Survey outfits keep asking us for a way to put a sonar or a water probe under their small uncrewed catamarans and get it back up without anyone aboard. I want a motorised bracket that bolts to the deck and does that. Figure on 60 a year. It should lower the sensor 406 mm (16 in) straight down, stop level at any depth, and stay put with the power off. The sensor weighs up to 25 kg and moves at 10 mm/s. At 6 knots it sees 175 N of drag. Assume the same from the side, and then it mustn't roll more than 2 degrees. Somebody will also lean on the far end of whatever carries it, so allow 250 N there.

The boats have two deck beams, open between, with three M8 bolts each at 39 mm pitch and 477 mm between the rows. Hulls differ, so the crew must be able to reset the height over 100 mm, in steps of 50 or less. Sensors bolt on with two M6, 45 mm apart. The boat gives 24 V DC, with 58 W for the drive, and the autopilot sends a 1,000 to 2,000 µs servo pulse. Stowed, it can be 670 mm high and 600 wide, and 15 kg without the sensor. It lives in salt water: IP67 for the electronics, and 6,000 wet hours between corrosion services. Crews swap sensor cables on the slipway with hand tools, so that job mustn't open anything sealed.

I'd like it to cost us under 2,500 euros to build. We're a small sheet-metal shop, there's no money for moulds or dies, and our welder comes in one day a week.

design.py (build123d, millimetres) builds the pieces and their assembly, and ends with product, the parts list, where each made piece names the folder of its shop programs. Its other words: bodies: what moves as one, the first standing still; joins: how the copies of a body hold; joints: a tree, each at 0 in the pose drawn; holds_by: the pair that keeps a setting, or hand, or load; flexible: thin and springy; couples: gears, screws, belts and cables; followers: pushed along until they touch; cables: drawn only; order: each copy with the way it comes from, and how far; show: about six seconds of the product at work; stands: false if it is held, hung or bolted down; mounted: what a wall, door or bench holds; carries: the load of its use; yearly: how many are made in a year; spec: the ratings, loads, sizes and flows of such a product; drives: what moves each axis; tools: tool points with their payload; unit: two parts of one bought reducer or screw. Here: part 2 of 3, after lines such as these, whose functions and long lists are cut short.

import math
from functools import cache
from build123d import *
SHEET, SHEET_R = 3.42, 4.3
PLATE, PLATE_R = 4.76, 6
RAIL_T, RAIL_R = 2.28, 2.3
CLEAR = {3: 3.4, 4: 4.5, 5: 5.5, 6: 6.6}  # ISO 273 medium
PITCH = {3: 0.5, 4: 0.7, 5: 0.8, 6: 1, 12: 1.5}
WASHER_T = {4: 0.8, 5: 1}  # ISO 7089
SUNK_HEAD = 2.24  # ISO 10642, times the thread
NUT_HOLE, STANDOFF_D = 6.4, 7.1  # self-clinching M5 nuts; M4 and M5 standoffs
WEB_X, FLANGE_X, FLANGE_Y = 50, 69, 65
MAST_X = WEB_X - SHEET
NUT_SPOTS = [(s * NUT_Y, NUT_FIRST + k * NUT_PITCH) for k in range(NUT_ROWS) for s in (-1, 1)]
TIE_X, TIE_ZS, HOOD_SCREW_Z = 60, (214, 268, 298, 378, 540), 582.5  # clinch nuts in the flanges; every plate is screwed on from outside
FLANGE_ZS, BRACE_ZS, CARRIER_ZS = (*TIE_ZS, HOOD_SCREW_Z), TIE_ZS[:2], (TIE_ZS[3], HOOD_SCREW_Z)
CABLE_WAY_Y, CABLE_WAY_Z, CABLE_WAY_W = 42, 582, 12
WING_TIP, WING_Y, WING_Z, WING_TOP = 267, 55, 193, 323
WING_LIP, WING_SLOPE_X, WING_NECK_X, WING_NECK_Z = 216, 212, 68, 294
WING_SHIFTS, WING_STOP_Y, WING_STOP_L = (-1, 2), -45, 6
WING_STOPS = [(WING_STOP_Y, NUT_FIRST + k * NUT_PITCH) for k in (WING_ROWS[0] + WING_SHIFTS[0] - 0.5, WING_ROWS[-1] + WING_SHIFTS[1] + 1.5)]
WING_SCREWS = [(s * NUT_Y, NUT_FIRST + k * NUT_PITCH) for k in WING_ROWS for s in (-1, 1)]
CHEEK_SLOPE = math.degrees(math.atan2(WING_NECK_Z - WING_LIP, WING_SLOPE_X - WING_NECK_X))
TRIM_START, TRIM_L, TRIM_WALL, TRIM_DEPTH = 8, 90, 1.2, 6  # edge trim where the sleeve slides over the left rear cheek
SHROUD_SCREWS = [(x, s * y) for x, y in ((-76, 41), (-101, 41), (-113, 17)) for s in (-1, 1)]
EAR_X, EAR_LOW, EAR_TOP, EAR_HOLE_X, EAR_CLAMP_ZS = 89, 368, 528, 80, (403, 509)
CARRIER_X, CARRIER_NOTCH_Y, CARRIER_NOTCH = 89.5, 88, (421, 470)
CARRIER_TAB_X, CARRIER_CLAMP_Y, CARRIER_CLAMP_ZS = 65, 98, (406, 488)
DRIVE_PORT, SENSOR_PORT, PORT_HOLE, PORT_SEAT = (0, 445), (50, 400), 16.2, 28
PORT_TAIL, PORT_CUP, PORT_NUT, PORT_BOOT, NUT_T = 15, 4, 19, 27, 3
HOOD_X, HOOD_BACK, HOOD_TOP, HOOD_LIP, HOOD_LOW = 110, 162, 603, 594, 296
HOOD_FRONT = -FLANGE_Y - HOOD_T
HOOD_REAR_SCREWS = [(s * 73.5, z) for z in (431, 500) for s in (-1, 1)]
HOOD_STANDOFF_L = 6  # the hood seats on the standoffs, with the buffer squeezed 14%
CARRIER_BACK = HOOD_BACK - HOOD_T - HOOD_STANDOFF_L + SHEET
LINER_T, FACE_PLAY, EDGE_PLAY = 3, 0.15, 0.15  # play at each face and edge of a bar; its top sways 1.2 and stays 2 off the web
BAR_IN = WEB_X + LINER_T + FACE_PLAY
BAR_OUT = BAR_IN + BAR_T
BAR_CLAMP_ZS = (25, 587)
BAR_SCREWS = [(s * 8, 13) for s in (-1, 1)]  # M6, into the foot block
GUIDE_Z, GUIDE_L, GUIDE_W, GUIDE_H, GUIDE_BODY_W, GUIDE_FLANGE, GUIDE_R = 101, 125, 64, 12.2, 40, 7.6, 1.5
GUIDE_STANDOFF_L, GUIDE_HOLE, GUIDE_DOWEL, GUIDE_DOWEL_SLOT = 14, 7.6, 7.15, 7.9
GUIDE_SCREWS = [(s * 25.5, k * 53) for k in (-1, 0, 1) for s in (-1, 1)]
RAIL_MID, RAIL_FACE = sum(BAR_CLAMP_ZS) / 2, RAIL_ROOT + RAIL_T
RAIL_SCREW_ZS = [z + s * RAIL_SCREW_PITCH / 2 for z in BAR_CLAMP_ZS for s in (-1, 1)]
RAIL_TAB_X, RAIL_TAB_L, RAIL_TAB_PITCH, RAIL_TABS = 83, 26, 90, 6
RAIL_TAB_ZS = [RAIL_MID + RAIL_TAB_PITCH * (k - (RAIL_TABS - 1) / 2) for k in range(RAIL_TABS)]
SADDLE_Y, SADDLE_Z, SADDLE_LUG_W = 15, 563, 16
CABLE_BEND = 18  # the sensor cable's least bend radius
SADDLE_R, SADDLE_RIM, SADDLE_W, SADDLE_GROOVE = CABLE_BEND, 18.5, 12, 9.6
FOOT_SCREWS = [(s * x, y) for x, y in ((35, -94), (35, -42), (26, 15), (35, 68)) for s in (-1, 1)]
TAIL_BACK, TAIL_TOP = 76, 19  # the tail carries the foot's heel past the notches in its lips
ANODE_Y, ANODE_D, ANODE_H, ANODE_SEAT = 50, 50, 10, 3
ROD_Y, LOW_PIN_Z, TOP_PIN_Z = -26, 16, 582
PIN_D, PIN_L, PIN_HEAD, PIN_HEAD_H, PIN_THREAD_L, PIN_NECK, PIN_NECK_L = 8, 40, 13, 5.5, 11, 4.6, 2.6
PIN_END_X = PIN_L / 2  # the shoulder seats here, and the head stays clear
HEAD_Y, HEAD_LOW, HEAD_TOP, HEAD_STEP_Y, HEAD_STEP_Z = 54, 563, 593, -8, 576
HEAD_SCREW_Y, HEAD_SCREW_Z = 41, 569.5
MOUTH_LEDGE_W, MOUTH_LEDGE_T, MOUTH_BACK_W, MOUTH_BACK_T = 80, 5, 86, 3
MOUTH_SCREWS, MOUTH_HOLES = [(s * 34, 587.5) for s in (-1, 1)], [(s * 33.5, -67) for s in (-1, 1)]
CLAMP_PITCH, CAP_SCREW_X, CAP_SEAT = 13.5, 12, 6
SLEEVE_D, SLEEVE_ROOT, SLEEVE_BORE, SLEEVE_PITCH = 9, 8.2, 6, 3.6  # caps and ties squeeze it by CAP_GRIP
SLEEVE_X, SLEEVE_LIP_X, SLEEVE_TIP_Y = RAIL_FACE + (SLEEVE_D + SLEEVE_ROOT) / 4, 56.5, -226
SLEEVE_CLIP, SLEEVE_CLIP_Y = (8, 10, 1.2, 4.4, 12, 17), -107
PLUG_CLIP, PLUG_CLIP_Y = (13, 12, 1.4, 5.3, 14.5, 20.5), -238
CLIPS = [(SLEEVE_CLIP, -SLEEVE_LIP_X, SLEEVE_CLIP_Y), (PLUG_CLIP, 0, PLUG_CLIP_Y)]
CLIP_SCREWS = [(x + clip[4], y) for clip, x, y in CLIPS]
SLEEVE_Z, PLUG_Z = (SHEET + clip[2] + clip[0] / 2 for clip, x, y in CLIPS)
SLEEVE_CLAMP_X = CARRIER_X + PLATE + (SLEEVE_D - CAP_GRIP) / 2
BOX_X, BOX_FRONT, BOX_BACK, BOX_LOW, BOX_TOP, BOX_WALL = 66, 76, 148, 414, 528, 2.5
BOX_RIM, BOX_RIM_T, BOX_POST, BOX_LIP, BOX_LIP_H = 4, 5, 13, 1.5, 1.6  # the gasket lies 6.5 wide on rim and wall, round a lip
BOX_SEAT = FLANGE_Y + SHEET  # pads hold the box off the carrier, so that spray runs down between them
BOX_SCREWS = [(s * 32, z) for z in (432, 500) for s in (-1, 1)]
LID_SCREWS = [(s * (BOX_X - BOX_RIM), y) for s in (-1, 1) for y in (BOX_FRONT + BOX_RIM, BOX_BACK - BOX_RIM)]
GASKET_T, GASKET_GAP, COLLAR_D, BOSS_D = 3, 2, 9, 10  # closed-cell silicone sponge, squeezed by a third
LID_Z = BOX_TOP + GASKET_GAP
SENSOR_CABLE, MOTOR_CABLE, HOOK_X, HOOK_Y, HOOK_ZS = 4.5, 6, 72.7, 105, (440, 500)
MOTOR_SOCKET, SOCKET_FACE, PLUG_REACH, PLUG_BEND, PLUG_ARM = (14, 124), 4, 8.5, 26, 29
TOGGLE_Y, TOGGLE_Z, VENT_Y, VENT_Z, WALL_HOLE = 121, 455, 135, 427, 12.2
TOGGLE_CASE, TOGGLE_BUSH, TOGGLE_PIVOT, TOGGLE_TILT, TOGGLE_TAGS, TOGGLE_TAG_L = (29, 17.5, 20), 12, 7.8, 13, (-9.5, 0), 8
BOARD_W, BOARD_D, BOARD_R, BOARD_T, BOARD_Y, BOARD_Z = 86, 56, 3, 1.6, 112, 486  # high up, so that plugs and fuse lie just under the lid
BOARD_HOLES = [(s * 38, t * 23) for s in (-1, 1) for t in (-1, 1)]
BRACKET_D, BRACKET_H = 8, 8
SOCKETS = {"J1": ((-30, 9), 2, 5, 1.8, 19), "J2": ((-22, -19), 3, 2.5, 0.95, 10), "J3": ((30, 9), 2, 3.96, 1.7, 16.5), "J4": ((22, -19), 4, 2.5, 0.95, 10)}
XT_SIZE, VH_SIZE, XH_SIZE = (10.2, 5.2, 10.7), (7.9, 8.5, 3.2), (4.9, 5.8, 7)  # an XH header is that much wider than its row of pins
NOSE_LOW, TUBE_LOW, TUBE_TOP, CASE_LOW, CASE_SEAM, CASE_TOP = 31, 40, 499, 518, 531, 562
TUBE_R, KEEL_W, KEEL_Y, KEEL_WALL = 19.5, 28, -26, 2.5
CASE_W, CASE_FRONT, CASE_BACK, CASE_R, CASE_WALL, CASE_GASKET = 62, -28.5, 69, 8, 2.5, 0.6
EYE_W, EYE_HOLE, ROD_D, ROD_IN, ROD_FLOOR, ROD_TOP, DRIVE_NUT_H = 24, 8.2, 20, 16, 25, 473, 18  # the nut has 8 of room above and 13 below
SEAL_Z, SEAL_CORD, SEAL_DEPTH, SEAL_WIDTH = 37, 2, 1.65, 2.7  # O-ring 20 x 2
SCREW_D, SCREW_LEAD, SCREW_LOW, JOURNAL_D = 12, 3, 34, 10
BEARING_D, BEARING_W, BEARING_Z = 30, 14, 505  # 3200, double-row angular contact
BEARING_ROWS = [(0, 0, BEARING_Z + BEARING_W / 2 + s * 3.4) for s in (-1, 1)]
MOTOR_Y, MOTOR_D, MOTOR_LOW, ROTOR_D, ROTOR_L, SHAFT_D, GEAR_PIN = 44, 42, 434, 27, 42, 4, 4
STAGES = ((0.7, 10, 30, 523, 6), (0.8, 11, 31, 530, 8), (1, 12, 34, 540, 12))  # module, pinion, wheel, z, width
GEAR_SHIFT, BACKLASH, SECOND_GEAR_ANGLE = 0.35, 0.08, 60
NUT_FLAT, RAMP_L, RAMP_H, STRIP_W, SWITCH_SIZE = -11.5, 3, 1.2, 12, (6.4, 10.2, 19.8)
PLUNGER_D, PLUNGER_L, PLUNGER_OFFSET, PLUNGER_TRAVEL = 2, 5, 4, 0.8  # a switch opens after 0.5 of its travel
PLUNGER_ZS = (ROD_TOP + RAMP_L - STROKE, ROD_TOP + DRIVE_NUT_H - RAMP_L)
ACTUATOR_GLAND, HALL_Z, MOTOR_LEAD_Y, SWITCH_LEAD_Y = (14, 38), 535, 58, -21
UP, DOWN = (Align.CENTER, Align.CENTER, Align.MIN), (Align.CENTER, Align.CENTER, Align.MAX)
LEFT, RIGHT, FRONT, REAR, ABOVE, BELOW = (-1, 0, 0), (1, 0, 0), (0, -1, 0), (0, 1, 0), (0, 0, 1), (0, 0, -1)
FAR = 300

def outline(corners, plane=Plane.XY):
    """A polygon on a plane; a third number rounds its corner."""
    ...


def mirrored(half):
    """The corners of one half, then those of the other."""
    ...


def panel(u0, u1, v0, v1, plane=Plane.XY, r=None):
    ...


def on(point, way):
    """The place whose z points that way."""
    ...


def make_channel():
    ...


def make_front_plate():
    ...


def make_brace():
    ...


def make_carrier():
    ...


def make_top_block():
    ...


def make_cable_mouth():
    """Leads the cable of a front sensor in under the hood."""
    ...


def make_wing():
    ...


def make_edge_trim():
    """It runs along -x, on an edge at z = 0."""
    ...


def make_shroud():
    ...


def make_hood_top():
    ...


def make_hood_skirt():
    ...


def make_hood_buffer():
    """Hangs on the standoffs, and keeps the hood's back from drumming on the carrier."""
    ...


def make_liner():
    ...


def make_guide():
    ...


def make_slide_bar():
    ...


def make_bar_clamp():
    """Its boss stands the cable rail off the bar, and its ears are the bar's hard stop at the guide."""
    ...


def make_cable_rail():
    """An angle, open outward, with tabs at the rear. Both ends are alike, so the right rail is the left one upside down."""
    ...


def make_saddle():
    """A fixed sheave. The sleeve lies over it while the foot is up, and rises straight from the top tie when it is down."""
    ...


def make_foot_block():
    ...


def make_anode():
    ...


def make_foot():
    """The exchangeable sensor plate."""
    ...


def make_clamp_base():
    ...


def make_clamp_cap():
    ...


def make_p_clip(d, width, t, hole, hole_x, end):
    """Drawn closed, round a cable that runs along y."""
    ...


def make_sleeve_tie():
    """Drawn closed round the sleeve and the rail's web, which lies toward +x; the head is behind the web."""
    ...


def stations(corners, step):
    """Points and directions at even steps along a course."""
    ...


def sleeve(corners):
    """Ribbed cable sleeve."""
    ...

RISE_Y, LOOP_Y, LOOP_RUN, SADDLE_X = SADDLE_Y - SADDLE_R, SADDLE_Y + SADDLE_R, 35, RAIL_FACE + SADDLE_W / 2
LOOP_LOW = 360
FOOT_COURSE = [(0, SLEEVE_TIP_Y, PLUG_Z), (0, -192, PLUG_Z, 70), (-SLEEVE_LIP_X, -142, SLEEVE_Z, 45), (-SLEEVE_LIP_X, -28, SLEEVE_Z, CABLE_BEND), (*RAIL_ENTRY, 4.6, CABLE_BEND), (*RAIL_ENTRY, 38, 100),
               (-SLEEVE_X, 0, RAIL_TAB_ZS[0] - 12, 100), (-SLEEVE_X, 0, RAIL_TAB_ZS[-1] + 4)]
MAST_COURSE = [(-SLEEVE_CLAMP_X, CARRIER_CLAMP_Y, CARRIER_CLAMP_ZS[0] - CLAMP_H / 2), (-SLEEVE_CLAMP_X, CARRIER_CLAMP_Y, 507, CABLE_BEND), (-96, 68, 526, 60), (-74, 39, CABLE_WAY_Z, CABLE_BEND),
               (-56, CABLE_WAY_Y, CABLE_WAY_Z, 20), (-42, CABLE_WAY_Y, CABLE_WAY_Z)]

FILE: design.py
LOOP_COURSE = [FOOT_COURSE[-1], (-SLEEVE_X, 0, RAIL_TAB_ZS[-1] + 9, 40), (-SADDLE_X, RISE_Y, SADDLE_Z - 6, 40),
               (-SADDLE_X, RISE_Y, SADDLE_Z + SADDLE_R, SADDLE_R), (-SADDLE_X, LOOP_Y, SADDLE_Z + SADDLE_R, SADDLE_R), (-SADDLE_X, LOOP_Y, SADDLE_Z - 16, 60),
               (-SLEEVE_CLAMP_X, CARRIER_CLAMP_Y - LOOP_RUN, LOOP_LOW, SADDLE_R), (-SLEEVE_CLAMP_X, CARRIER_CLAMP_Y, LOOP_LOW, SADDLE_R), MAST_COURSE[0]]


def make_foot_sleeve():
    return sleeve(FOOT_COURSE)


def make_mast_sleeve():
    return sleeve(MAST_COURSE)


# Electronics box

def box_mouth(z, inset=0):
    """The opening between the four posts of the lid's screws."""
    x, front, back = BOX_X - BOX_WALL - inset, BOX_FRONT + BOX_WALL + inset, BOX_BACK - BOX_WALL - inset
    post, r = BOX_POST - BOX_WALL, 5 + inset
    return outline(mirrored([(x - post, front, 2 - inset), (x - post, front + post, r), (x, front + post, 2 - inset), (x, back - post, 2 - inset), (x - post, back - post, r), (x - post, back, 2 - inset)]), Plane.XY.offset(z))


def box_section(z, grow=0):
    return panel(-BOX_X - grow, BOX_X + grow, BOX_FRONT - grow, BOX_BACK + grow, Plane.XY.offset(z), 4 + grow)


def make_box():
    floor, port = BOX_LOW + BOX_WALL, Plane((DRIVE_PORT[0], CARRIER_BACK, DRIVE_PORT[1]), RIGHT, REAR)
    with BuildPart() as box:
        extrude(box_section(BOX_LOW), BOX_TOP - BOX_LOW)
        extrude(box_section(BOX_TOP, BOX_RIM), -BOX_RIM_T)
        extrude(box_mouth(BOX_TOP), BOX_LIP_H)
        extrude(box_section(floor, -BOX_WALL), BOX_TOP - 11 - floor, mode=Mode.SUBTRACT)
        extrude(box_mouth(floor), BOX_TOP - BOX_RIM_T - floor, mode=Mode.SUBTRACT)
        extrude(box_mouth(floor, BOX_LIP), FAR, mode=Mode.SUBTRACT)
        with Locations(*[(x, y, LID_Z) for x, y in LID_SCREWS]):  # collars limit the gasket's squeeze
            Cylinder(COLLAR_D / 2, GASKET_GAP, align=DOWN)
            Cylinder(5 / 2, 10, align=DOWN, mode=Mode.SUBTRACT)
        with Locations(*[on((x, BOX_SEAT, z), FRONT) for x, z in BOX_SCREWS]):  # blind, so the box stays tight
            Cylinder(BOSS_D / 2 + 1, BOX_FRONT - BOX_SEAT, align=DOWN)
            Cylinder(5 / 2, 7.5, align=DOWN, mode=Mode.SUBTRACT)
        for x, y in BOARD_HOLES:  # brackets
            wall, r = BOX_FRONT + 1 if y < 0 else BOX_BACK - 1, BRACKET_D / 2
            end = BOARD_Y + y - math.copysign(r, y)
            extrude(outline([(x - r, wall), (x - r, end, r - 0.5), (x + r, end, r - 0.5), (x + r, wall)], Plane.XY.offset(BOARD_Z)), BRACKET_H, dir=BELOW)
        with Locations(*[(x, BOARD_Y + y, BOARD_Z) for x, y in BOARD_HOLES]):
            Cylinder(4 / 2, BRACKET_H, align=DOWN, mode=Mode.SUBTRACT)
        with Locations(port.location):  # the boss brings the port out to the hood, and keeps its nut from turning
            Cylinder(PORT_SEAT / 2, CARRIER_BACK - BOX_BACK, align=DOWN)
            Cylinder(PORT_HOLE / 2, SHEET, align=DOWN, mode=Mode.SUBTRACT)
        with BuildSketch(port.offset(-SHEET)):
            RegularPolygon(PORT_NUT / 2 + 0.25, 6, major_radius=False)
        extrude(amount=-PORT_TAIL, mode=Mode.SUBTRACT)
        with BuildSketch(Plane.YZ):
            with Locations((TOGGLE_Y, TOGGLE_Z), (VENT_Y, VENT_Z)):
                Circle(WALL_HOLE / 2)
        extrude(amount=-FAR, mode=Mode.SUBTRACT)
        for z in HOOK_ZS:  # hooks for the sensor cable, which passes outside
            with BuildSketch(Plane.XY.offset(z)):
                with Locations((BOX_X, HOOK_Y)):
                    Rectangle(HOOK_X + SENSOR_CABLE / 2 - BOX_X, SENSOR_CABLE + 4, align=(Align.MIN, Align.CENTER))
                with Locations((HOOK_X, HOOK_Y)):
                    Circle(SENSOR_CABLE / 2 + 0.1, mode=Mode.SUBTRACT)
                    Rectangle(SENSOR_CABLE, SENSOR_CABLE - 0.7, align=(Align.MIN, Align.CENTER), mode=Mode.SUBTRACT)
            extrude(amount=6)
    return box.part


def make_lid_gasket():
    with BuildPart() as gasket:
        extrude(box_section(0, BOX_RIM), GASKET_T)
        extrude(box_mouth(0, -0.2), GASKET_T, mode=Mode.SUBTRACT)
        with Locations(*LID_SCREWS):
            Hole(COLLAR_D / 2 + 0.2)
    return gasket.part


def make_lid():
    with BuildPart() as lid:
        extrude(box_section(0, BOX_RIM - 0.5), SHEET)
        with Locations(*LID_SCREWS):
            Hole(CLEAR[4] / 2)
        with Locations(MOTOR_SOCKET):
            Hole(PORT_HOLE / 2)
    return lid.part


def make_driver_board():
    with BuildPart() as board:
        with BuildSketch():
            RectangleRounded(BOARD_W, BOARD_D, BOARD_R)
            with Locations(*BOARD_HOLES):
                Circle(3.2 / 2, mode=Mode.SUBTRACT)
            for place, pins, pitch, d, top in SOCKETS.values():
                with Locations(place):
                    with GridLocations(pitch, 0, pins, 1):
                        Circle(d / 2, mode=Mode.SUBTRACT)
        extrude(amount=BOARD_T)
    return board.part


def xt_section(z, inset):
    """The round end keys the plug."""
    x, y = XT_SIZE[0] / 2 - inset, XT_SIZE[1] / 2 - inset
    return outline([(-x, -y), (x, -y, y - 0.3), (x, y, y - 0.3), (-x, y)], Plane.XY.offset(z))


def make_supply_header():
    with BuildPart() as header:
        extrude(xt_section(0, 0), XT_SIZE[2])
        extrude(xt_section(4, 0.6), XT_SIZE[2], mode=Mode.SUBTRACT)
    return header.part


def make_supply_plug():
    with BuildPart() as plug:
        extrude(xt_section(4.3, 0.58), XT_SIZE[2] - 4.3)
        extrude(xt_section(XT_SIZE[2], 0), SOCKETS["J1"][4] - XT_SIZE[2])
    return plug.part


def make_motor_header():
    (w, d, h), pitch = VH_SIZE, SOCKETS["J3"][2]
    with BuildPart() as header:
        Box(w, d, h, align=UP)
        with Locations((0, d / 2 - 0.7, 0)):
            Box(w - 2, 1.4, 9.4, align=UP)  # the latch wall, which keys the plug
        with GridLocations(pitch, 0, 2, 1):
            Box(1.14, 1.14, 10.9, align=UP)
    return header.part


def make_motor_plug():
    (w, d, h), (_, pins, pitch, _, top) = VH_SIZE, SOCKETS["J3"]
    with BuildPart() as plug:
        with Locations((0, -0.7, h)):
            Box(w, d - 1.4, top - h, align=UP)
        with Locations((0, 0, h)):
            with GridLocations(pitch, 0, pins, 1):
                Box(1.1, 1.1, 8, align=UP, mode=Mode.SUBTRACT)
        extrude(outline([(d / 2 - 1.4, 10), (d / 2, 10), (d / 2, 6), (d / 2 + 1.2, 6), (d / 2 + 1.2, 15), (d / 2 - 1.4, 12)], Plane.YZ), 2, both=True)
    return plug.part


def xh_size(socket):
    _, pins, pitch, _, top = SOCKETS[socket]
    return (pins - 1) * pitch + XH_SIZE[0], *XH_SIZE[1:], top


def make_signal_header(socket):
    w, d, h, top = xh_size(socket)
    with BuildPart() as header:
        Box(w, d, h, align=UP)
        with Locations((0, 0, 2)):
            Box(w - 1.6, d - 1.6, h, align=UP, mode=Mode.SUBTRACT)
            with Locations((0, -d / 2, 1)):
                Box(1.5, 2, h, align=UP, mode=Mode.SUBTRACT)  # keyway
    return header.part


def make_signal_plug(socket):
    w, d, h, top = xh_size(socket)
    with BuildPart() as plug:
        with Locations((0, 0, 2)):
            Box(w - 1.56, d - 1.56, top - 2, align=UP)
            with Locations((0, 1 - d / 2, 1.5)):
                Box(1.3, 1.6, h - 2, align=UP)
    return plug.part


def panel_plug(body, flange_z, key):
    """M12 panel plug, IEC 61076-2-101, with an M16 x 1.5 thread in the panel; z = 0 is the panel's outer face."""
    with BuildPart() as plug:
        revolve(outline([*body, (6, 4), (6, 17.5), (5.5, 18), (4.2, 18), (4.2, 8), (0, 8)], Plane.XZ), Axis.Z)
        with BuildSketch(Plane.XY.offset(flange_z)):
            RegularPolygon(PORT_NUT / 2, 6, major_radius=False)
        extrude(amount=4)
        with Locations((0, 0, 8), *[(s * 1.95, t * 1.95, 8) for s in (-1, 1) for t in (-1, 1)]):
            Cylinder(0.5, 7, align=UP)
        with Locations((0, 4.1, 8)):
            Box(1.2, 1.6, 10, align=UP, mode=key)
    return plug.part


def make_drive_connector():
    """Coding A, with a key; it goes in from outside."""
    return panel_plug([(0, -PORT_TAIL - PORT_CUP), (3.5, -PORT_TAIL - PORT_CUP), (3.5, -PORT_TAIL), (8, -PORT_TAIL), (8, 4)], 0, Mode.ADD)


def make_sensor_connector():
    """Coding B, with a keyway; it is moulded on the cable, and goes in from inside."""
    return panel_plug([(0, -PORT_BOOT), (3.2, -PORT_BOOT), (6, -PORT_TAIL), (6, -SHEET - 4), (8, -SHEET - 4), (8, 4)], -SHEET - 4, Mode.SUBTRACT)


def make_motor_socket():
    """M12 A-coded panel socket, IEC 61076-2-101, with an M16 x 1.5 tail."""
    floor = SOCKET_FACE - PLUG_REACH - 0.5
    with BuildPart() as port:
        revolve(outline([(0, -PORT_TAIL - PORT_CUP), (3.5, -PORT_TAIL - PORT_CUP), (3.5, -PORT_TAIL), (8, -PORT_TAIL), (8, 0), (10, 0), (10, SOCKET_FACE, 0.4), (6, SOCKET_FACE),
                         (6, floor), (4.2, floor), (4.2, SOCKET_FACE - 0.5), (0, SOCKET_FACE - 0.5)], Plane.XZ), Axis.Z)
    return port.part


def make_actuator_plug():
    """Angled M12 plug on the actuator's cable, which leaves along -y."""
    with BuildPart() as plug:
        revolve(outline([(4.35, 0), (5.6, 0), (6, 0.4), (6, PLUG_REACH), (10, PLUG_REACH), (10, 14), (9.5, 14), (9.5, PLUG_BEND), (0, PLUG_BEND), (0, PLUG_REACH), (4.35, PLUG_REACH)], Plane.XZ), Axis.Z)
        with Locations(on((0, 0, PLUG_BEND), FRONT)):
            Sphere(9.7)
            Cylinder(9, PLUG_ARM - 10, align=UP)
            Cylinder(8, PLUG_ARM, align=UP)
    return plug.part


def make_main_switch():
    """The case's top seats behind the wall; the lever swings along x."""
    with BuildPart() as switch:
        Box(*TOGGLE_CASE, align=DOWN)
        revolve(outline([(0, 0), (6, 0), (6, TOGGLE_BUSH - 0.8), (5.2, TOGGLE_BUSH), (4.35, TOGGLE_BUSH), (4.35, 3), (0, 3)], Plane.XZ), Axis.Z)
        with Locations(*[(x, 0, -TOGGLE_CASE[2]) for x in TOGGLE_TAGS]):
            Box(0.8, 6.3, TOGGLE_TAG_L, align=DOWN)
    return switch.part


def make_main_switch_lever():
    reach = 18.7
    with BuildPart() as lever:
        Sphere(4.3)
        Cone(2, 2.9, reach, align=UP)
        with Locations((0, 0, reach)):
            Sphere(3)
    return lever.part


def lock_nut(d, flats, height=NUT_T):
    with BuildPart() as nut:
        with BuildSketch():
            RegularPolygon(flats / 2, 6, major_radius=False)
            Circle(d / 2, mode=Mode.SUBTRACT)
        extrude(amount=height)
    return nut.part


def make_port_nut():
    return lock_nut(16, PORT_NUT)


def make_vent_nut():
    return lock_nut(12, 15)


def make_switch_nut():
    return lock_nut(12, 14)


def make_vent():
    with BuildPart() as vent:
        revolve(outline([(2, -9), (6, -9), (6, 0), (8.5, 0), (8.5, 5), (5, 9, 1), (0, 9), (0, 6), (2, 6)], Plane.XZ), Axis.Z)
        with BuildSketch():
            RegularPolygon(8.5, 6, major_radius=False)
            Circle(2, mode=Mode.SUBTRACT)
        extrude(amount=3)
    return vent.part


def make_sensor_plug():
    # Subsea socket for the sonar's lead, moulded on the cable, with the sleeve stretched over its tail
    r, barb = PLUG_CLIP[0] / 2, SLEEVE_BORE / 2 + 0.15
    with BuildPart() as plug:
        revolve(outline([(0, 3), (2.4, 3), (2.4, -4), (barb - 0.35, -4), (barb, -3), (barb, 0), (SLEEVE_D / 2, 0), (r, 4), (r, 23), (r + 1, 23), (r + 1, 36, 1), (5, 36), (5, 26), (0, 26)], Plane.XZ), Axis.Z)
    return plug.part


# The bought actuator, about its own rod

def gear(module, teeth, shift, z):
    """An involute spur gear with a tooth on +x."""
    pitch, angle = module * teeth / 2, math.radians(20)
    base, tip, root = pitch * math.cos(angle), pitch + module * (0.9 + shift), pitch - module * (1.25 - shift)
    involute = lambda r: math.tan(math.acos(base / r)) - math.acos(base / r)
    half = lambda r: (math.pi / 2 + 2 * shift * math.tan(angle) - BACKLASH / module) / teeth + involute(pitch) - involute(max(r, base))
    radii = (root, (root + 2 * tip) / 3 - module * 0.3, tip)
    flanks = [[(r * math.cos(2 * math.pi * k / teeth + s * half(r)), r * math.sin(2 * math.pi * k / teeth + s * half(r))) for r in radii[::-s]] for k in range(teeth) for s in (-1, 1)]
    with BuildSketch(Plane.XY.offset(z)) as wheel:
        with BuildLine():
            for flank, after in zip(flanks, flanks[1:] + flanks[:1]):
                ThreePointArc(*flank)
                Line(flank[-1], after[0])
        make_face()
    return wheel.sketch


def gear_train():
    """Centres and angles of the motor, the two cluster gears and the screw."""
    first, second, third = (m * (pinion + wheel) / 2 for m, pinion, wheel, z, w in STAGES)
    motor, g2 = Vector(0, MOTOR_Y), Vector(third, 0).rotate(Axis.Z, SECOND_GEAR_ANGLE)
    span = (g2 - motor).length
    g1 = motor + (g2 - motor).normalized().rotate(Axis.Z, -math.degrees(math.acos((first ** 2 + span ** 2 - second ** 2) / (2 * first * span)))) * first
    centres, angles = [motor, g1, g2, Vector(0, 0)], [0]
    for a, b, (m, pinion, wheel, z, w) in zip(centres, centres[1:], STAGES):
        line = math.degrees(math.atan2(b.Y - a.Y, b.X - a.X))
        angles.append(line + 180 + 180 / wheel - (angles[-1] - line) * pinion / wheel)
    return [(c.X, c.Y) for c in centres], angles


GEAR_CENTRES, GEAR_ANGLES = gear_train()


def case_section(z, inset=0):
    return panel(inset - CASE_W / 2, CASE_W / 2 - inset, CASE_FRONT + inset, CASE_BACK - inset, Plane.XY.offset(z), CASE_R - inset)


def tube_section(z, grow=0):
    with BuildSketch(Plane.XY.offset(z)) as section:
        Circle(TUBE_R + grow)
        with Locations((0, (KEEL_Y - grow) / 2)):
            RectangleRounded(KEEL_W + 2 * grow, grow - KEEL_Y, 1)
    return section.sketch


def make_actuator_case():
    with BuildPart() as case:
        extrude(case_section(CASE_LOW), CASE_SEAM - CASE_LOW)
        fillet(case.faces().sort_by(Axis.Z)[0].edges(), 2.5)
        extrude(tube_section(TUBE_TOP, 2), CASE_LOW - TUBE_TOP)
        extrude(case_section(CASE_SEAM, CASE_WALL), 2)  # the spigot of gasket and cover
        extrude(case_section(CASE_LOW + 4, CASE_WALL + 1), CASE_SEAM + 2 - CASE_LOW - 4, mode=Mode.SUBTRACT)
        Cylinder(BEARING_D / 2 - 3, 2 * CASE_TOP, mode=Mode.SUBTRACT)
        with Locations((0, 0, BEARING_Z)):
            Cylinder(BEARING_D / 2, BEARING_W, align=UP, mode=Mode.SUBTRACT)
        with Locations((0, MOTOR_Y), (0, MOTOR_LEAD_Y), (0, SWITCH_LEAD_Y)):  # motor shaft, motor leads, switch leads
            Hole(2.6, CASE_TOP)
        with Locations(*[(x, y, CASE_LOW + 3) for x, y in GEAR_CENTRES[1:3]]):
            Cylinder(GEAR_PIN / 2, CASE_TOP - CASE_WALL - CASE_LOW - 3, align=UP)
    return case.part


def make_actuator_gasket():
    with BuildPart() as gasket:
        extrude(case_section(CASE_SEAM, 0.3), CASE_GASKET * 1.2)
        extrude(case_section(CASE_SEAM, CASE_WALL), CASE_GASKET * 1.2, mode=Mode.SUBTRACT)
    return gasket.part


def make_actuator_cover():
    low = CASE_SEAM + CASE_GASKET
    with BuildPart() as cover:
        extrude(case_section(low), CASE_TOP - low)
        fillet(cover.faces().sort_by(Axis.Z)[-1].edges(), 1.5)
        extrude(case_section(low, CASE_WALL), CASE_TOP - CASE_WALL - low, mode=Mode.SUBTRACT)
        extrude(panel(-EYE_W / 2, EYE_W / 2, -EYE_W / 2, EYE_W / 2, Plane.XY.offset(CASE_TOP), 6), HEAD_TOP - CASE_TOP)
        fillet(cover.faces().sort_by(Axis.Z)[-1].edges(), 2)
        with Locations(on((0, 0, TOP_PIN_Z), (1, 0, 0))):
            Cylinder(EYE_HOLE / 2, CASE_W, mode=Mode.SUBTRACT)
        with Locations((0, MOTOR_Y, CASE_TOP - 1)):
            Cylinder(2.5, CASE_TOP - 1 - HALL_Z - BOARD_T, align=DOWN)  # post of the Hall board
        with Locations((*ACTUATOR_GLAND, CASE_TOP)):
            Cylinder(6.5, 3, align=UP)
            Cylinder(5.5, 7, align=UP)
            Cylinder(MOTOR_CABLE / 2, 20, mode=Mode.SUBTRACT)
    return cover.part


def make_actuator_tube():
    with BuildPart() as tube:
        extrude(tube_section(TUBE_LOW), TUBE_TOP - TUBE_LOW)
        extrude(tube_section(TUBE_LOW, -KEEL_WALL), TUBE_TOP - TUBE_LOW, mode=Mode.SUBTRACT)
        x, y = STRIP_W / 2, KEEL_Y + KEEL_WALL
        for s in (-1, 1):  # the switch strip slides in between two hooks
            extrude(outline([(s * u, v) for u, v in ((x, y), (x + 1.5, y), (x + 1.5, y + 2), (x - 1, y + 2), (x - 1, y + 1), (x, y + 1))][::s], Plane.XY.offset(TUBE_LOW)), TUBE_TOP - TUBE_LOW)
    return tube.part


def make_actuator_nose():
    with BuildPart() as nose:
        extrude(tube_section(NOSE_LOW), TUBE_LOW - NOSE_LOW)
        with Locations((0, 0, TUBE_LOW)):
            Cylinder(TUBE_R - KEEL_WALL, 14, align=UP)  # the rod's bush
        Cylinder(ROD_D / 2 + 0.05, FAR, mode=Mode.SUBTRACT)
        with Locations((0, 0, SEAL_Z)):
            Cylinder(ROD_D / 2 + SEAL_DEPTH, SEAL_WIDTH, mode=Mode.SUBTRACT)
    return nose.part


def make_actuator_seal():
    with BuildPart() as seal:
        with Locations((0, 0, SEAL_Z)):
            Torus((ROD_D + SEAL_DEPTH) / 2, SEAL_CORD / 2)
    return seal.part


def make_actuator_rod():
    end = LOW_PIN_Z - ROD_D / 2
    with BuildPart() as rod:
        revolve(outline([(0, end), (ROD_D / 2 - 1, end), (ROD_D / 2, end + 1), (ROD_D / 2, ROD_TOP), (ROD_IN / 2, ROD_TOP), (ROD_IN / 2, ROD_FLOOR), (0, ROD_FLOOR)], Plane.XZ), Axis.Z)
        with Locations(on((0, 0, LOW_PIN_Z), (1, 0, 0))):
            Cylinder(EYE_HOLE / 2, CASE_W, mode=Mode.SUBTRACT)
    return rod.part


def make_actuator_nut():
    """Two ribs run in the tube's flat channel against turning; the ramps between them press the end switches."""
    rib = KEEL_W / 2 - KEEL_WALL - 0.2
    with BuildPart() as nut:
        with BuildSketch(Plane.XY.offset(ROD_TOP)):
            Circle(TUBE_R - KEEL_WALL - 0.2)
            Rectangle(2 * rib, TUBE_R, align=(Align.CENTER, Align.MAX))
            with Locations((0, NUT_FLAT)):
                Rectangle(2 * rib - 6, TUBE_R, align=(Align.CENTER, Align.MAX), mode=Mode.SUBTRACT)
        extrude(amount=DRIVE_NUT_H)
        for z, way in ((ROD_TOP, 1), (ROD_TOP + DRIVE_NUT_H, -1)):
            extrude(outline([(NUT_FLAT, z), (NUT_FLAT + RAMP_H, z), (NUT_FLAT, z + way * RAMP_L)], Plane.YZ), rib - 3, both=True, mode=Mode.SUBTRACT)
        with Locations((0, 0, ROD_TOP)):
            Cylinder(ROD_IN / 2, 14, align=DOWN)
        Hole(SCREW_D / 2 + 0.05, CASE_TOP)
    return nut.part


def make_actuator_screw():
    m, pinion, wheel, z, w = STAGES[2]
    r, j = SCREW_D / 2, JOURNAL_D / 2
    with BuildPart() as screw:
        revolve(outline([(0, SCREW_LOW), (ROD_IN / 2 - 0.15, SCREW_LOW), (ROD_IN / 2 - 0.15, SCREW_LOW + 6), (r, SCREW_LOW + 6), (r, BEARING_Z), (j, BEARING_Z),
                         (j, BEARING_Z + BEARING_W), (j + 2, BEARING_Z + BEARING_W), (j + 2, z), (j, z), (j, z + w + 3), (0, z + w + 3)], Plane.XZ), Axis.Z)
        extrude(gear(m, wheel, -GEAR_SHIFT, z), w)
    return screw.part


def bearing_ring(inner, outer):
    with BuildPart() as ring:
        revolve(panel(inner, outer, BEARING_Z, BEARING_Z + BEARING_W, Plane.XZ), Axis.Z)
        with Locations(*BEARING_ROWS):
            Torus((BEARING_D + JOURNAL_D) / 4, 2.45, mode=Mode.SUBTRACT)
    return ring.part


def make_actuator_inner_ring():
    return bearing_ring(JOURNAL_D / 2, JOURNAL_D / 2 + 3.4)


def make_actuator_outer_ring():
    with BuildPart() as ring:
        add(bearing_ring(BEARING_D / 2 - 3.4, BEARING_D / 2))
        with Locations(*BEARING_ROWS):
            with PolarLocations((BEARING_D + JOURNAL_D) / 4 + 0.15, 8, 10):
                Sphere(2.55, rotation=(0, 0, 90))
    return ring.part


def cluster(stage):
    (m0, _, wheel, z0, w0), (m1, pinion, _, z1, w1) = STAGES[stage:stage + 2]
    with BuildPart() as pair:
        extrude(gear(m0, wheel, -GEAR_SHIFT, z0), w0)
        extrude(gear(m1, pinion, GEAR_SHIFT, z0 + w0), z1 + w1 - z0 - w0)
        with Locations((0, 0, CASE_LOW + 4.1)):
            Cylinder(GEAR_PIN / 2 + 1, CASE_TOP - CASE_WALL - CASE_LOW - 4.2, align=UP)
        Hole(GEAR_PIN / 2 + 0.03, CASE_TOP)
    return pair.part


def make_actuator_first_gear():
    return cluster(0)


def make_actuator_second_gear():
    return cluster(1)


ROTOR_LOW = MOTOR_LOW + 8


def make_actuator_stator():
    r = MOTOR_D / 2
    with BuildPart() as stator:
        revolve(outline([(0, MOTOR_LOW), (r, MOTOR_LOW, 3), (r, CASE_LOW), (SHAFT_D / 2 + 0.03, CASE_LOW), (SHAFT_D / 2 + 0.03, CASE_LOW - 4), (r - 1.5, CASE_LOW - 4),
                         (r - 1.5, ROTOR_LOW + ROTOR_L + 4), (ROTOR_D / 2 + 0.5, ROTOR_LOW + ROTOR_L + 4), (ROTOR_D / 2 + 0.5, ROTOR_LOW + 4), (r - 1.5, ROTOR_LOW + 4), (r - 1.5, MOTOR_LOW + 5),
                         (SHAFT_D / 2 + 0.03, MOTOR_LOW + 5), (SHAFT_D / 2 + 0.03, MOTOR_LOW + 1.5), (0, MOTOR_LOW + 1.5)], Plane.XZ), Axis.Z)  # can, magnets and bushes
        with Locations((0, 0, CASE_LOW - 12)):
            with PolarLocations(12.6, 2):
                Box(15, 5, 5)  # brushes
        with Locations((0, MOTOR_LEAD_Y - MOTOR_Y, CASE_LOW)):
            Cylinder(2.6, 10, mode=Mode.SUBTRACT)
    return stator.part


def make_actuator_rotor():
    m, pinion, wheel, z, w = STAGES[0]
    r, s, low = ROTOR_D / 2, SHAFT_D / 2, ROTOR_LOW + 4
    with BuildPart() as rotor:
        revolve(outline([(0, MOTOR_LOW + 1.6), (s, MOTOR_LOW + 1.6), (s, low - 6), (r - 3, low - 6, 3), (r - 3, low), (r, low), (r, low + ROTOR_L), (r - 3, low + ROTOR_L), (r - 3, low + ROTOR_L + 8, 3),
                         (5, low + ROTOR_L + 8), (5, CASE_LOW - 4.1), (s, CASE_LOW - 4.1), (s, z + w + 1), (4, z + w + 1), (4, HALL_Z - 2), (0, HALL_Z - 2)], Plane.XZ), Axis.Z)  # windings, stack, commutator, magnet
        with Locations((0, 0, low)):
            with PolarLocations(r, 10):
                Box(5, 1.6, ROTOR_L, align=UP, mode=Mode.SUBTRACT)
        extrude(gear(m, pinion, GEAR_SHIFT, z), w)
    return rotor.part


def make_actuator_hall_board():
    with BuildPart() as board:
        with Locations((1, MOTOR_Y + 2, HALL_Z)):
            Box(14, 14, BOARD_T, align=UP)
        with Locations((3, MOTOR_Y, HALL_Z), (0, MOTOR_Y + 3, HALL_Z)):
            Box(2.9, 1.6, 1.1, align=DOWN)
    return board.part

def make_actuator_switch_strip():
    with BuildPart() as strip:
        extrude(panel(-STRIP_W / 2, STRIP_W / 2, KEEL_Y + KEEL_WALL, KEEL_Y + KEEL_WALL + 1, Plane.XY.offset(TUBE_LOW)), TUBE_TOP - TUBE_LOW)
    return strip.part


def make_actuator_end_switch():
    """Its plunger lies at z = 0."""
    back = KEEL_Y + KEEL_WALL + 1
    with BuildPart() as switch:
        with Locations((0, back, -PLUNGER_OFFSET)):
            Box(*SWITCH_SIZE, align=(Align.CENTER, Align.MIN, Align.CENTER))
        with Locations(on((0, NUT_FLAT - PLUNGER_L - 0.2, 0), REAR)):
            Cylinder(PLUNGER_D / 2 + 0.03, PLUNGER_L, align=UP, mode=Mode.SUBTRACT)
    return switch.part


def make_actuator_plunger():
    r = PLUNGER_D / 2
    with BuildPart() as plunger:
        revolve(outline([(0, -PLUNGER_L), (r, -PLUNGER_L), (r, 0, 0.9 * r), (0, 0)], Plane.XZ), Axis.Z)
    return plunger.part


# Screws are A4-70, black oxided

def socket(key, top, depth):
    with BuildSketch(Plane.XY.offset(top - depth)) as hexagon:
        RegularPolygon(key / 2, 6, major_radius=False)
    return hexagon.sketch


def screw(head, d, length, top, key, depth):
    with BuildPart() as part:
        revolve(outline([(0, -length), (d * 0.38, -length), (d / 2, d * 0.12 - length), *head, (0, top)], Plane.XZ), Axis.Z)
        extrude(socket(key, top, depth), depth, mode=Mode.SUBTRACT)
    return part.part


@cache
def make_button_screw(d, length):
    """ISO 7380"""
    r, k, key = {4: (3.8, 2.2, 2.5), 5: (4.75, 2.75, 3), 6: (5.25, 3.3, 4)}[d]
    return screw([(d / 2, 0), (r, 0), (r, 0.15 * k), (0.78 * r, 0.75 * k, 0.45 * r), (0.48 * r, k)], d, length, k, key, 0.6 * k)


@cache
def make_cap_screw(d, length):
    """ISO 4762"""
    r, key = {3: (2.75, 2.5), 4: (3.5, 3), 5: (4.25, 4)}[d]
    return screw([(d / 2, 0), (r, 0), (r, d, 0.1 * d)], d, length, d, key, 0.55 * d)


@cache
def make_sunk_screw(d, length):
    """ISO 10642"""
    r = SUNK_HEAD * d / 2
    return screw([(d / 2, d / 2 - r), (r, 0)], d, length, 0, {4: 2.5, 5: 3, 6: 4}[d], 0.4 * d)


def make_pin():
    r, neck = PIN_D / 2 - 0.015, PIN_NECK / 2
    head = [(3, -PIN_NECK_L), (neck, -PIN_NECK_L), (neck, 0), (r - 0.3, 0), (r, 0.3), (r, PIN_L), (PIN_HEAD / 2, PIN_L), (PIN_HEAD / 2, PIN_L + PIN_HEAD_H, 0.5)]
    return screw(head, 6, PIN_THREAD_L, PIN_L + PIN_HEAD_H, 4, 3.3)


def make_clinch_nut():
    with BuildPart() as nut:
        revolve(outline([(2.5, -0.9), (NUT_HOLE / 2, -0.9), (NUT_HOLE / 2, 0), (4.35, 0), (4.35, 2, 0.4), (2.5, 2)], Plane.XZ), Axis.Z)
    return nut.part


@cache
def make_standoff(d, length):
    with BuildPart() as standoff:
        Cylinder(STANDOFF_D / 2, length, align=UP)
        Hole(d / 2)
    return standoff.part


@cache
def make_washer(d):
    """ISO 7089"""
    with BuildPart() as washer:
        Cylinder({4: 4.5, 5: 5}[d], WASHER_T[d], align=UP)
        Hole((d + 0.3) / 2)
    return washer.part


def make_clip_nut():
    """ISO 4032 M4"""
    return lock_nut(4, 7, 3.2)


@cache
def make_insert(d, length):
    with BuildPart() as insert:
        Cylinder((d + 1) / 2, length, align=DOWN)
        Hole(d / 2)
    return insert.part


# Places

SIDES = [Rot(0, 0, 0), Rot(0, 0, 180)]


def on_web(x, z=0, y=0):
    """Lying on the left side, facing out, with its y upward."""
    return Plane((-x, y, z), (0, -1, 0), LEFT).location


ROD = Pos(0, ROD_Y, 0)
GEARS = [ROD * Pos(x, y) * Rot(0, 0, angle) for (x, y), angle in zip(GEAR_CENTRES, GEAR_ANGLES)]
CLAMPS = [Plane((-EAR_HOLE_X, -FLANGE_Y - PLATE, z), RIGHT, FRONT).location for z in EAR_CLAMP_ZS] + [on_web(CARRIER_X, z, CARRIER_CLAMP_Y) for z in CARRIER_CLAMP_ZS]
BAR_CLAMPS = [side * on_web(BAR_OUT, z) for z in BAR_CLAMP_ZS for side in SIDES]
RAILS = [Location(), Pos(0, 0, 2 * RAIL_MID) * Rot(0, 180, 0)]
SADDLE = on_web(RAIL_FACE, SADDLE_Z, SADDLE_Y)
BOARD = Pos(0, BOARD_Y, BOARD_Z)
PORTS = [Plane((x, CARRIER_BACK, z), RIGHT, REAR).location for x, z in (DRIVE_PORT, SENSOR_PORT)] + [Pos(*MOTOR_SOCKET, LID_Z + SHEET)]
VENT = on((-BOX_X, VENT_Y, VENT_Z), LEFT)
TOGGLE = Plane((BOX_WALL - BOX_X, TOGGLE_Y, TOGGLE_Z), ABOVE, LEFT).location
HEADERS = {name: BOARD * Pos(*socket[0], BOARD_T) for name, socket in SOCKETS.items()}
CLIP_TOPS = [Pos(x, y, SHEET + 2 * clip[2] + 0.2) for (clip, *_), (x, y) in zip(CLIPS, CLIP_SCREWS)]
GUIDE_SEATS = [side * on_web(WEB_X + LINER_T + GUIDE_FLANGE, GUIDE_Z + z, y) for side in SIDES for y, z in GUIDE_SCREWS]

if __name__ == "__main__":
    channel, wing, shroud, liner, guide, bar, bar_clamp = make_channel(), make_wing(), make_shroud(), make_liner(), make_guide(), make_slide_bar(), make_bar_clamp()
    base, cap, nut, pin, port_nut, clip_nut = make_clamp_base(), make_clamp_cap(), make_clinch_nut(), make_pin(), make_port_nut(), make_clip_nut()
    rail, tie, switch, plunger, inner_flange = make_cable_rail(), make_sleeve_tie(), make_actuator_end_switch(), make_actuator_plunger(), FLANGE_Y - SHEET
    assembly = Compound(children=[
        *[side * channel for side in SIDES],  # Mast channel
        *[side * on((-MAST_X, y, z), RIGHT) * nut for side in SIDES for y, z in NUT_SPOTS],  # Clinch nut
        *[on((s * TIE_X, -inner_flange, z), REAR) * nut for s in (-1, 1) for z in FLANGE_ZS],  # Front clinch nut
        *[on((s * TIE_X, inner_flange, z), FRONT) * nut for s in (-1, 1) for z in BRACE_ZS + CARRIER_ZS],  # Rear clinch nut
        *[side * on_web(MAST_X, GUIDE_Z + z, y) * make_standoff(5, GUIDE_STANDOFF_L) for side in SIDES for y, z in GUIDE_SCREWS],  # Guide standoff
        *[side * on_web(MAST_X, z, y) * make_standoff(4, WING_STOP_L) for side in SIDES for y, z in WING_STOPS],  # Wing stop
        Location() * make_top_block(),  # Top block-1
        *[side * on((-WEB_X, s * HEAD_SCREW_Y, HEAD_SCREW_Z), LEFT) * make_button_screw(6, 16) for side in SIDES for s in (-1, 1)],  # Block screw, thread lock
        Location() * make_cable_mouth(),  # Cable mouth-1
        *[on((x, -HEAD_Y - MOUTH_BACK_T, z), FRONT) * make_button_screw(4, 10) for x, z in MOUTH_SCREWS],  # Mouth screw, thread lock
        Location() * make_front_plate(),  # Front plate-1
        Location() * make_brace(),  # Rear brace-1
        Location() * make_carrier(),  # Carrier-1
        *[on((s * TIE_X, -FLANGE_Y - PLATE, z), FRONT) * make_sunk_screw(5, 12) for z in TIE_ZS for s in (-1, 1)],  # Plate screw, thread lock
        *[on((s * TIE_X, FLANGE_Y + SHEET, z), REAR) * make_button_screw(5, 10) for z in BRACE_ZS + CARRIER_ZS for s in (-1, 1)],  # Rear screw, thread lock
        *[on((x, CARRIER_BACK - SHEET, z), REAR) * make_standoff(4, HOOD_STANDOFF_L) for x, z in HOOD_REAR_SCREWS],  # Hood standoff
        *[side * wing for side in SIDES],  # Wing
        *[side * on((-WEB_X - SHEET, y, z), LEFT) * make_cap_screw(5, 10) for side in SIDES for y, z in WING_SCREWS],  # Wing screw, thread lock
        Pos(-WING_NECK_X, WING_Y - SHEET / 2, WING_NECK_Z) * Rot(0, -CHEEK_SLOPE, 0) * Pos(-TRIM_START, 0, 0) * make_edge_trim(),  # Edge trim-1
        *[side * shroud for side in SIDES],  # Shroud
        *[side * Pos(x, y, WING_Z) * make_insert(4, 6) for side in SIDES for x, y in SHROUD_SCREWS],  # Shroud insert
        *[side * Pos(x, y, WING_Z + SHEET) * make_cap_screw(4, 10) for side in SIDES for x, y in SHROUD_SCREWS],  # Shroud screw, nylon patch
        Location() * make_hood_top(),  # Hood top-1
        Location() * make_hood_skirt(),  # Hood skirt-1
        Pos(0, CARRIER_BACK, 0) * make_hood_buffer(),  # Hood buffer-1
        *[on((s * TIE_X, HOOD_FRONT, HOOD_SCREW_Z), FRONT) * make_button_screw(5, 8) for s in (-1, 1)],  # Hood front screw, thread lock
        *[on((x, HOOD_BACK, z), REAR) * make_button_screw(4, 8) for x, z in HOOD_REAR_SCREWS],  # Hood screw, thread lock
        *[side * on_web(WEB_X, GUIDE_Z) * liner for side in SIDES],  # Guide liner
        *[side * on_web(WEB_X + LINER_T, GUIDE_Z) * guide for side in SIDES],  # Guide
        *[place * make_washer(5) for place in GUIDE_SEATS],  # Guide washer
        *[place * Pos(0, 0, WASHER_T[5]) * make_button_screw(5, 12) for place in GUIDE_SEATS],  # Guide screw, thread lock
        *[side * on_web(BAR_IN) * bar for side in SIDES],  # Slide bar
        *[place * bar_clamp for place in BAR_CLAMPS],  # Bar clamp
        *[side * on_web(BAR_OUT, z, y) * make_sunk_screw(6, 20) for side in SIDES for y, z in BAR_SCREWS],  # Bar screw, thread lock
        *[place * rail for place in RAILS],  # Cable rail
        *[side * on_web(RAIL_FACE, z) * make_button_screw(5, 20) for side in SIDES for z in RAIL_SCREW_ZS],  # Rail screw, thread lock
        SADDLE * make_saddle(),  # Cable saddle-1
        SADDLE * Rot(180, 0, 0) * make_insert(4, 6),  # Saddle insert-1
        SADDLE * on((0, 0, -RAIL_T), BELOW) * make_button_screw(4, 8),  # Saddle screw, nylon patch-1
        *[Pos(-SLEEVE_X, 0, z) * tie for z in RAIL_TAB_ZS],  # Sleeve tie
        Location() * make_foot_block(),  # Foot block-1
        Location() * make_foot(),  # Foot-1
        *[on((x, y, 0), BELOW) * make_sunk_screw(4, 12) for x, y in FOOT_SCREWS + CLIP_SCREWS],  # Foot screw, thread lock
        Pos(0, ANODE_Y, TAIL_TOP) * make_anode(),  # Anode-1
        Pos(0, ANODE_Y, TAIL_TOP + ANODE_SEAT) * make_cap_screw(5, 10),  # Anode screw, nylon patch-1
        Pos(-SLEEVE_LIP_X, SLEEVE_CLIP_Y, SHEET) * make_p_clip(*SLEEVE_CLIP),  # Sleeve clip-1
        Pos(0, PLUG_CLIP_Y, SHEET) * make_p_clip(*PLUG_CLIP),  # Plug clip-1
        *[place * make_washer(4) for place in CLIP_TOPS],  # Clip washer
        *[place * Pos(0, 0, WASHER_T[4]) * clip_nut for place in CLIP_TOPS],  # Clip nut, thread lock
        *[on((-s * PIN_END_X, ROD_Y, z), (s, 0, 0)) * pin for s, z in ((-1, TOP_PIN_Z), (1, LOW_PIN_Z))],  # Actuator pin
        *[place * base for place in CLAMPS],  # Clamp base
        *[place * Pos(0, 0, PLATE) * cap for place in CLAMPS],  # Clamp cap
        *[place * on((0, s * CLAMP_PITCH / 2, -PLATE), BELOW) * make_washer(4) for place in CLAMPS[:2] for s in (-1, 1)],  # Ear washer
        *[place * on((0, s * CLAMP_PITCH / 2, -PLATE - WASHER_T[4]), BELOW) * make_button_screw(4, 10) for place in CLAMPS[:2] for s in (-1, 1)],  # Ear screw, thread lock
        *[place * on((0, s * CLAMP_PITCH / 2, -SHEET), BELOW) * make_button_screw(4, 8) for place in CLAMPS[2:] for s in (-1, 1)],  # Base screw, thread lock
        *[place * Pos(s * CAP_SCREW_X, 0, PLATE + CAP_SEAT) * make_cap_screw(3, 10) for place in CLAMPS for s in (-1, 1)],  # Cap screw, thread lock
        Location() * make_foot_sleeve(),  # Foot sleeve-1
        Location() * make_mast_sleeve(),  # Mast sleeve-1
        on((0, SLEEVE_TIP_Y, PLUG_Z), FRONT) * make_sensor_plug(),  # Sensor plug-1
        Location() * make_box(),  # Electronics box-1
        *[on((x, BOX_SEAT, z), FRONT) * make_insert(4, 6) for x, z in BOX_SCREWS],  # Box insert
        *[Pos(x, y, LID_Z) * make_insert(4, 6) for x, y in LID_SCREWS],  # Box insert
        *[on((x, FLANGE_Y, z), FRONT) * make_button_screw(4, 10) for x, z in BOX_SCREWS],  # Box screw, nylon patch
        *[Pos(x, y, LID_Z + SHEET) * make_button_screw(4, 10) for x, y in LID_SCREWS],  # Box screw, nylon patch
        Pos(0, 0, BOX_TOP) * make_lid_gasket(),  # Lid gasket-1
        Pos(0, 0, LID_Z) * make_lid(),  # Box lid-1
        PORTS[0] * make_drive_connector(),  # Drive connector-1
        PORTS[1] * make_sensor_connector(),  # Sensor connector-1
        PORTS[2] * make_motor_socket(),  # Motor socket-1
        *[place * Pos(0, 0, z) * port_nut for place, z in zip(PORTS, (-SHEET - NUT_T, 0, -SHEET - NUT_T))],  # Connector nut
        PORTS[2] * Pos(0, 0, SOCKET_FACE - PLUG_REACH) * make_actuator_plug(),  # Motor cable plug-1
        TOGGLE * make_main_switch(),  # Main switch-1
        TOGGLE * Pos(0, 0, TOGGLE_PIVOT) * Rot(0, -TOGGLE_TILT, 0) * make_main_switch_lever(),  # Main switch lever-1
        TOGGLE * Pos(0, 0, BOX_WALL) * make_switch_nut(),  # Switch nut-1
        VENT * make_vent(),  # Vent-1
        VENT * Pos(0, 0, -BOX_WALL - NUT_T) * make_vent_nut(),  # Vent nut-1
        BOARD * make_driver_board(),  # Driver board-1
        *[BOARD * Pos(x, y) * make_insert(3, 4) for x, y in BOARD_HOLES],  # Board insert
        *[BOARD * Pos(x, y, BOARD_T) * make_cap_screw(3, 6) for x, y in BOARD_HOLES],  # Board screw, nylon patch
        HEADERS["J1"] * make_supply_header(),  # Supply header-1
        HEADERS["J1"] * make_supply_plug(),  # Supply plug-1
        HEADERS["J2"] * make_signal_header("J2"),  # Autopilot header-1
        HEADERS["J2"] * make_signal_plug("J2"),  # Autopilot plug-1
        HEADERS["J3"] * make_motor_header(),  # Motor header-1
        HEADERS["J3"] * make_motor_plug(),  # Motor plug-1
        HEADERS["J4"] * make_signal_header("J4"),  # Hall header-1
        HEADERS["J4"] * make_signal_plug("J4"),  # Hall plug-1
        ROD * make_actuator_case(),  # Actuator gear case-1
        ROD * make_actuator_gasket(),  # Actuator gasket-1
        ROD * make_actuator_cover(),  # Actuator cover-1
        ROD * make_actuator_tube(),  # Actuator tube-1
        ROD * make_actuator_nose(),  # Actuator nose cap-1
        ROD * make_actuator_seal(),  # Actuator rod seal-1
        ROD * make_actuator_rod(),  # Actuator rod-1
        ROD * make_actuator_nut(),  # Actuator drive nut-1
        GEARS[3] * make_actuator_screw(),  # Actuator lead screw-1
        ROD * make_actuator_inner_ring(),  # Actuator bearing inner ring-1
        ROD * make_actuator_outer_ring(),  # Actuator bearing outer ring-1
        GEARS[2] * make_actuator_second_gear(),  # Actuator second gear-1
        GEARS[1] * make_actuator_first_gear(),  # Actuator first gear-1
        GEARS[0] * make_actuator_rotor(),  # Actuator motor rotor-1
        GEARS[0] * make_actuator_stator(),  # Actuator motor stator-1
        ROD * make_actuator_hall_board(),  # Actuator Hall encoder-1
        ROD * make_actuator_switch_strip(),  # Actuator switch strip-1
        *[ROD * Pos(0, 0, z) * switch for z in PLUNGER_ZS],  # Actuator end switch
        *[ROD * on((0, NUT_FLAT + out, z), REAR) * plunger for z, out in zip(PLUNGER_ZS, (PLUNGER_TRAVEL, 0))],  # Actuator switch plunger
    ])


def copies(name, first, last=None):
    return [f"{name}-{k}" for k in range(first, (last or first) + 1)]


def made(folder, material, finish):
    return {"folder": folder, "material": material, "finish": finish}


def fastener(name):
    return {"bought": name, "material": STAINLESS, "finish": "blackened steel"}


def thread(d, start, end, male=False, pitch=None):
    return {"male": male, "d": d, "pitch": pitch or PITCH[d], "from": list(start), "to": list(end)}


def actuator(material, finish, grams):
    return {"bought": "electric linear actuator 24 V 58 W, 1200 N, 10 mm/s, stroke 406, IP68, spur gearbox 24:1, lead screw Tr12x3 in a double-row angular contact bearing 3200, Hall encoder, end switches with diodes",
            "material": material, "finish": finish, "grams": grams}


def plastic(name, grams, finish="white plastic"):
    return {"bought": name, "material": "PA6", "finish": finish, "grams": grams}


def connector(name, start, end, *threads):
    return {"bought": name, "material": STAINLESS, "finish": "stainless steel", "grams": 24, "threads": [thread(16, (0, 0, start), (0, 0, end), True, 1.5), *threads]}


def put(names, way, travel):
    return {"put": names, "from": list(way), "travel": travel}


def laid(body, corners, step):
    return [[body, list(point), list(way)] for point, way in stations(corners, step)]


ALLOY, BAR_ALLOY, STAINLESS = "aluminium 5052-H32", "aluminium 6061-T6", "stainless steel 316"
BLACK, BLACK_PLASTIC, RED, BLUE = "#24272c anodised aluminium", "#24262a plastic", "#b5301c plastic", "#3f8fe0 plastic"
ACTUATOR = {
    "Actuator gear case": actuator("aluminium A380", "#44474d paint", 150),
    "Actuator gasket": actuator("rubber NBR", "black rubber", 1),
    "Actuator cover": actuator("aluminium A380", "#44474d paint", 150),
    "Actuator tube": actuator("aluminium 6063-T6", "aluminium", 420),
    "Actuator nose cap": actuator("acetal (POM)", "dark grey plastic", 25),
    "Actuator rod seal": actuator("rubber NBR", "black rubber", 2),
    "Actuator rod": {**actuator(STAINLESS, "stainless steel", 470), "threads": [thread(ROD_IN, (0, 0, ROD_TOP), (0, 0, ROD_TOP - 18), pitch=1)]},
    "Actuator drive nut": {**actuator("acetal (POM)", "white plastic", 20), "threads": [thread(ROD_IN, (0, 0, ROD_TOP), (0, 0, ROD_TOP - 14), True, 1)]},
    "Actuator lead screw": actuator("steel C45", "steel", 500),
    "Actuator bearing inner ring": actuator("bearing steel 100Cr6", "steel", 16),
    "Actuator bearing outer ring": actuator("bearing steel 100Cr6", "steel", 35),
    "Actuator second gear": actuator("case-hardening steel 16MnCr5", "steel", 42),
    "Actuator first gear": actuator("case-hardening steel 16MnCr5", "steel", 22),
    "Actuator motor rotor": actuator("steel and copper", "copper", 210),
    "Actuator motor stator": actuator("steel and ferrite", "zinc steel", 330),
    "Actuator Hall encoder": actuator("FR4", "green plastic", 1),
    "Actuator switch strip": actuator("FR4", "white plastic", 10),
    "Actuator end switch": actuator("PBT-GF30", "black plastic", 2),
    "Actuator switch plunger": actuator("acetal (POM)", "red plastic", 0.1),
}
ACTUATOR_COPIES = [f"{name}-1" for name in ACTUATOR] + ["Actuator end switch-2", "Actuator switch plunger-2"]
SLEEVE = {"material": "TPE", "finish": BLUE}
MAIN_SWITCH = "sealed toggle switch M12, on-off, SPST, 10 A 28 V DC, IP67, with panel seal"
SLEEVE_TIES = copies("Sleeve tie", 1, RAIL_TABS)
BOARD_PLUGS = ("Supply", "Autopilot", "Motor", "Hall")
VENT_PLUG = "pressure-equalising vent M12 x 1.5, IP68, with seal and lock nut"


def lead(d, finish, *runs):
    return {"d": d, "finish": finish, "through": [point for run in runs for point in run]}


def inner_lead(d, finish, *corners):
    """From the end of the actuator's cable through corners about its rod."""
    return lead(d, finish, laid("mast", [(x, y + ROD_Y, *rest) for x, y, *rest in ((*ACTUATOR_GLAND, CASE_TOP - 3), *corners)], 5))


def board_lead(d, finish, socket, side, *corners):
    """Through corners under the board, up past its edge at x = side, and down into a plug."""
    (x, y), top = SOCKETS[socket][0], BOARD_Z + BOARD_T + SOCKETS[socket][4]
    way = [*corners, (side, BOARD_Y + y, corners[-1][2], 3 * d), (side, BOARD_Y + y, top + 14, 3 * d), (x, BOARD_Y + y, top + 14, 3 * d), (x, BOARD_Y + y, top)]
    return lead(d, finish, laid("mast", way, 8))


def lid_lead(d, finish, socket, side):
    """Its loop beside the board lets the lid be lifted 150 and laid aside."""
    cups = LID_Z + SHEET - PORT_TAIL - PORT_CUP
    return board_lead(d, finish, socket, side, (*MOTOR_SOCKET, cups), (*MOTOR_SOCKET, cups - 10, 3 * d), (side, 141, cups - 10, 3 * d), (side, 141, 430, 3 * d))


OUTLET = (ACTUATOR_GLAND[0], ROD_Y + ACTUATOR_GLAND[1])
ARM_Z = LID_Z + SHEET + SOCKET_FACE - PLUG_REACH + PLUG_BEND
CUPS = (DRIVE_PORT[0], CARRIER_BACK - PORT_TAIL - PORT_CUP, DRIVE_PORT[1])
TAGS = [(BOX_WALL - BOX_X + TOGGLE_CASE[2] + TOGGLE_TAG_L, TOGGLE_Y, TOGGLE_Z + z) for z in TOGGLE_TAGS]
BOOT = (SENSOR_PORT[0], CARRIER_BACK - PORT_BOOT, SENSOR_PORT[1])
FREE_LOOP = laid("foot", LOOP_COURSE, 8)[:14] + laid("mast", LOOP_COURSE, 8)[-9:]
CABLES = [
    lead(SENSOR_CABLE, BLUE, laid("foot", [(0, SLEEVE_TIP_Y - 3, PLUG_Z), *FOOT_COURSE[1:]], 12), FREE_LOOP[1:-1],
         laid("mast", [*MAST_COURSE[:-1], (34, CABLE_WAY_Y, CABLE_WAY_Z, CABLE_BEND), (34, HOOK_Y, CABLE_WAY_Z - 10, CABLE_BEND), (HOOK_X, HOOK_Y, CABLE_WAY_Z - 20, CABLE_BEND),
                       (HOOK_X, HOOK_Y, BOOT[2], CABLE_BEND), (BOOT[0], HOOK_Y + 16, BOOT[2], CABLE_BEND), BOOT], 12)),
    lead(SLEEVE_D, BLUE, FREE_LOOP),  # the sleeve where it flexes, without its ribs
    lead(MOTOR_CABLE, "black rubber", laid("mast", [(*OUTLET, CASE_TOP - 3), (*OUTLET, 590, 19), (OUTLET[0], 50, 590, 19), (MOTOR_SOCKET[0], 85, ARM_Z, 19), (MOTOR_SOCKET[0], MOTOR_SOCKET[1] - PLUG_ARM, ARM_Z)], 12)),
    inner_lead(2.4, "red plastic", (*ACTUATOR_GLAND, 548, 8), (0, MOTOR_LEAD_Y, 540, 8), (0, MOTOR_LEAD_Y, CASE_LOW - 10, 5), (10, MOTOR_Y + 2.5, CASE_LOW - 12)),  # brushes
    inner_lead(1.6, "grey plastic", (*ACTUATOR_GLAND, 550, 6), (6, MOTOR_Y + 5, 544, 6), (6, MOTOR_Y + 5, HALL_Z + BOARD_T)),  # Hall encoder
    inner_lead(2, "black plastic", (*ACTUATOR_GLAND, 552, 6), (24, 28, 552, 8), (24, SWITCH_LEAD_Y, 552, 8), (0, SWITCH_LEAD_Y, 552, 8), (0, SWITCH_LEAD_Y, TUBE_TOP - 1)),  # end switches
    lid_lead(3, "red plastic", "J3", 50),
    lid_lead(2.6, "grey plastic", "J4", 56),
    lead(2, "red plastic", laid("mast", [CUPS, (CUPS[0], TOGGLE_Y, TAGS[0][2], 8), TAGS[0]], 8)),
    board_lead(2, "red plastic", "J1", -50, TAGS[1], (-24, TOGGLE_Y, TOGGLE_Z, 6), (-24, TOGGLE_Y, 474, 6)),
    board_lead(2, "black plastic", "J1", -55, CUPS, (CUPS[0], 110, CUPS[2], 8), (CUPS[0], 110, 474, 8)),
    board_lead(2.6, "grey plastic", "J2", -50, CUPS, (CUPS[0], 98, CUPS[2], 8)),
]


def group(name, steps, way, travel):
    return [{"group": name, "steps": steps}, put([f"@{name}"], way, travel)]


SIDE_WAYS = {1: (LEFT, RIGHT), 2: (RIGHT, LEFT)}  # outward and inward
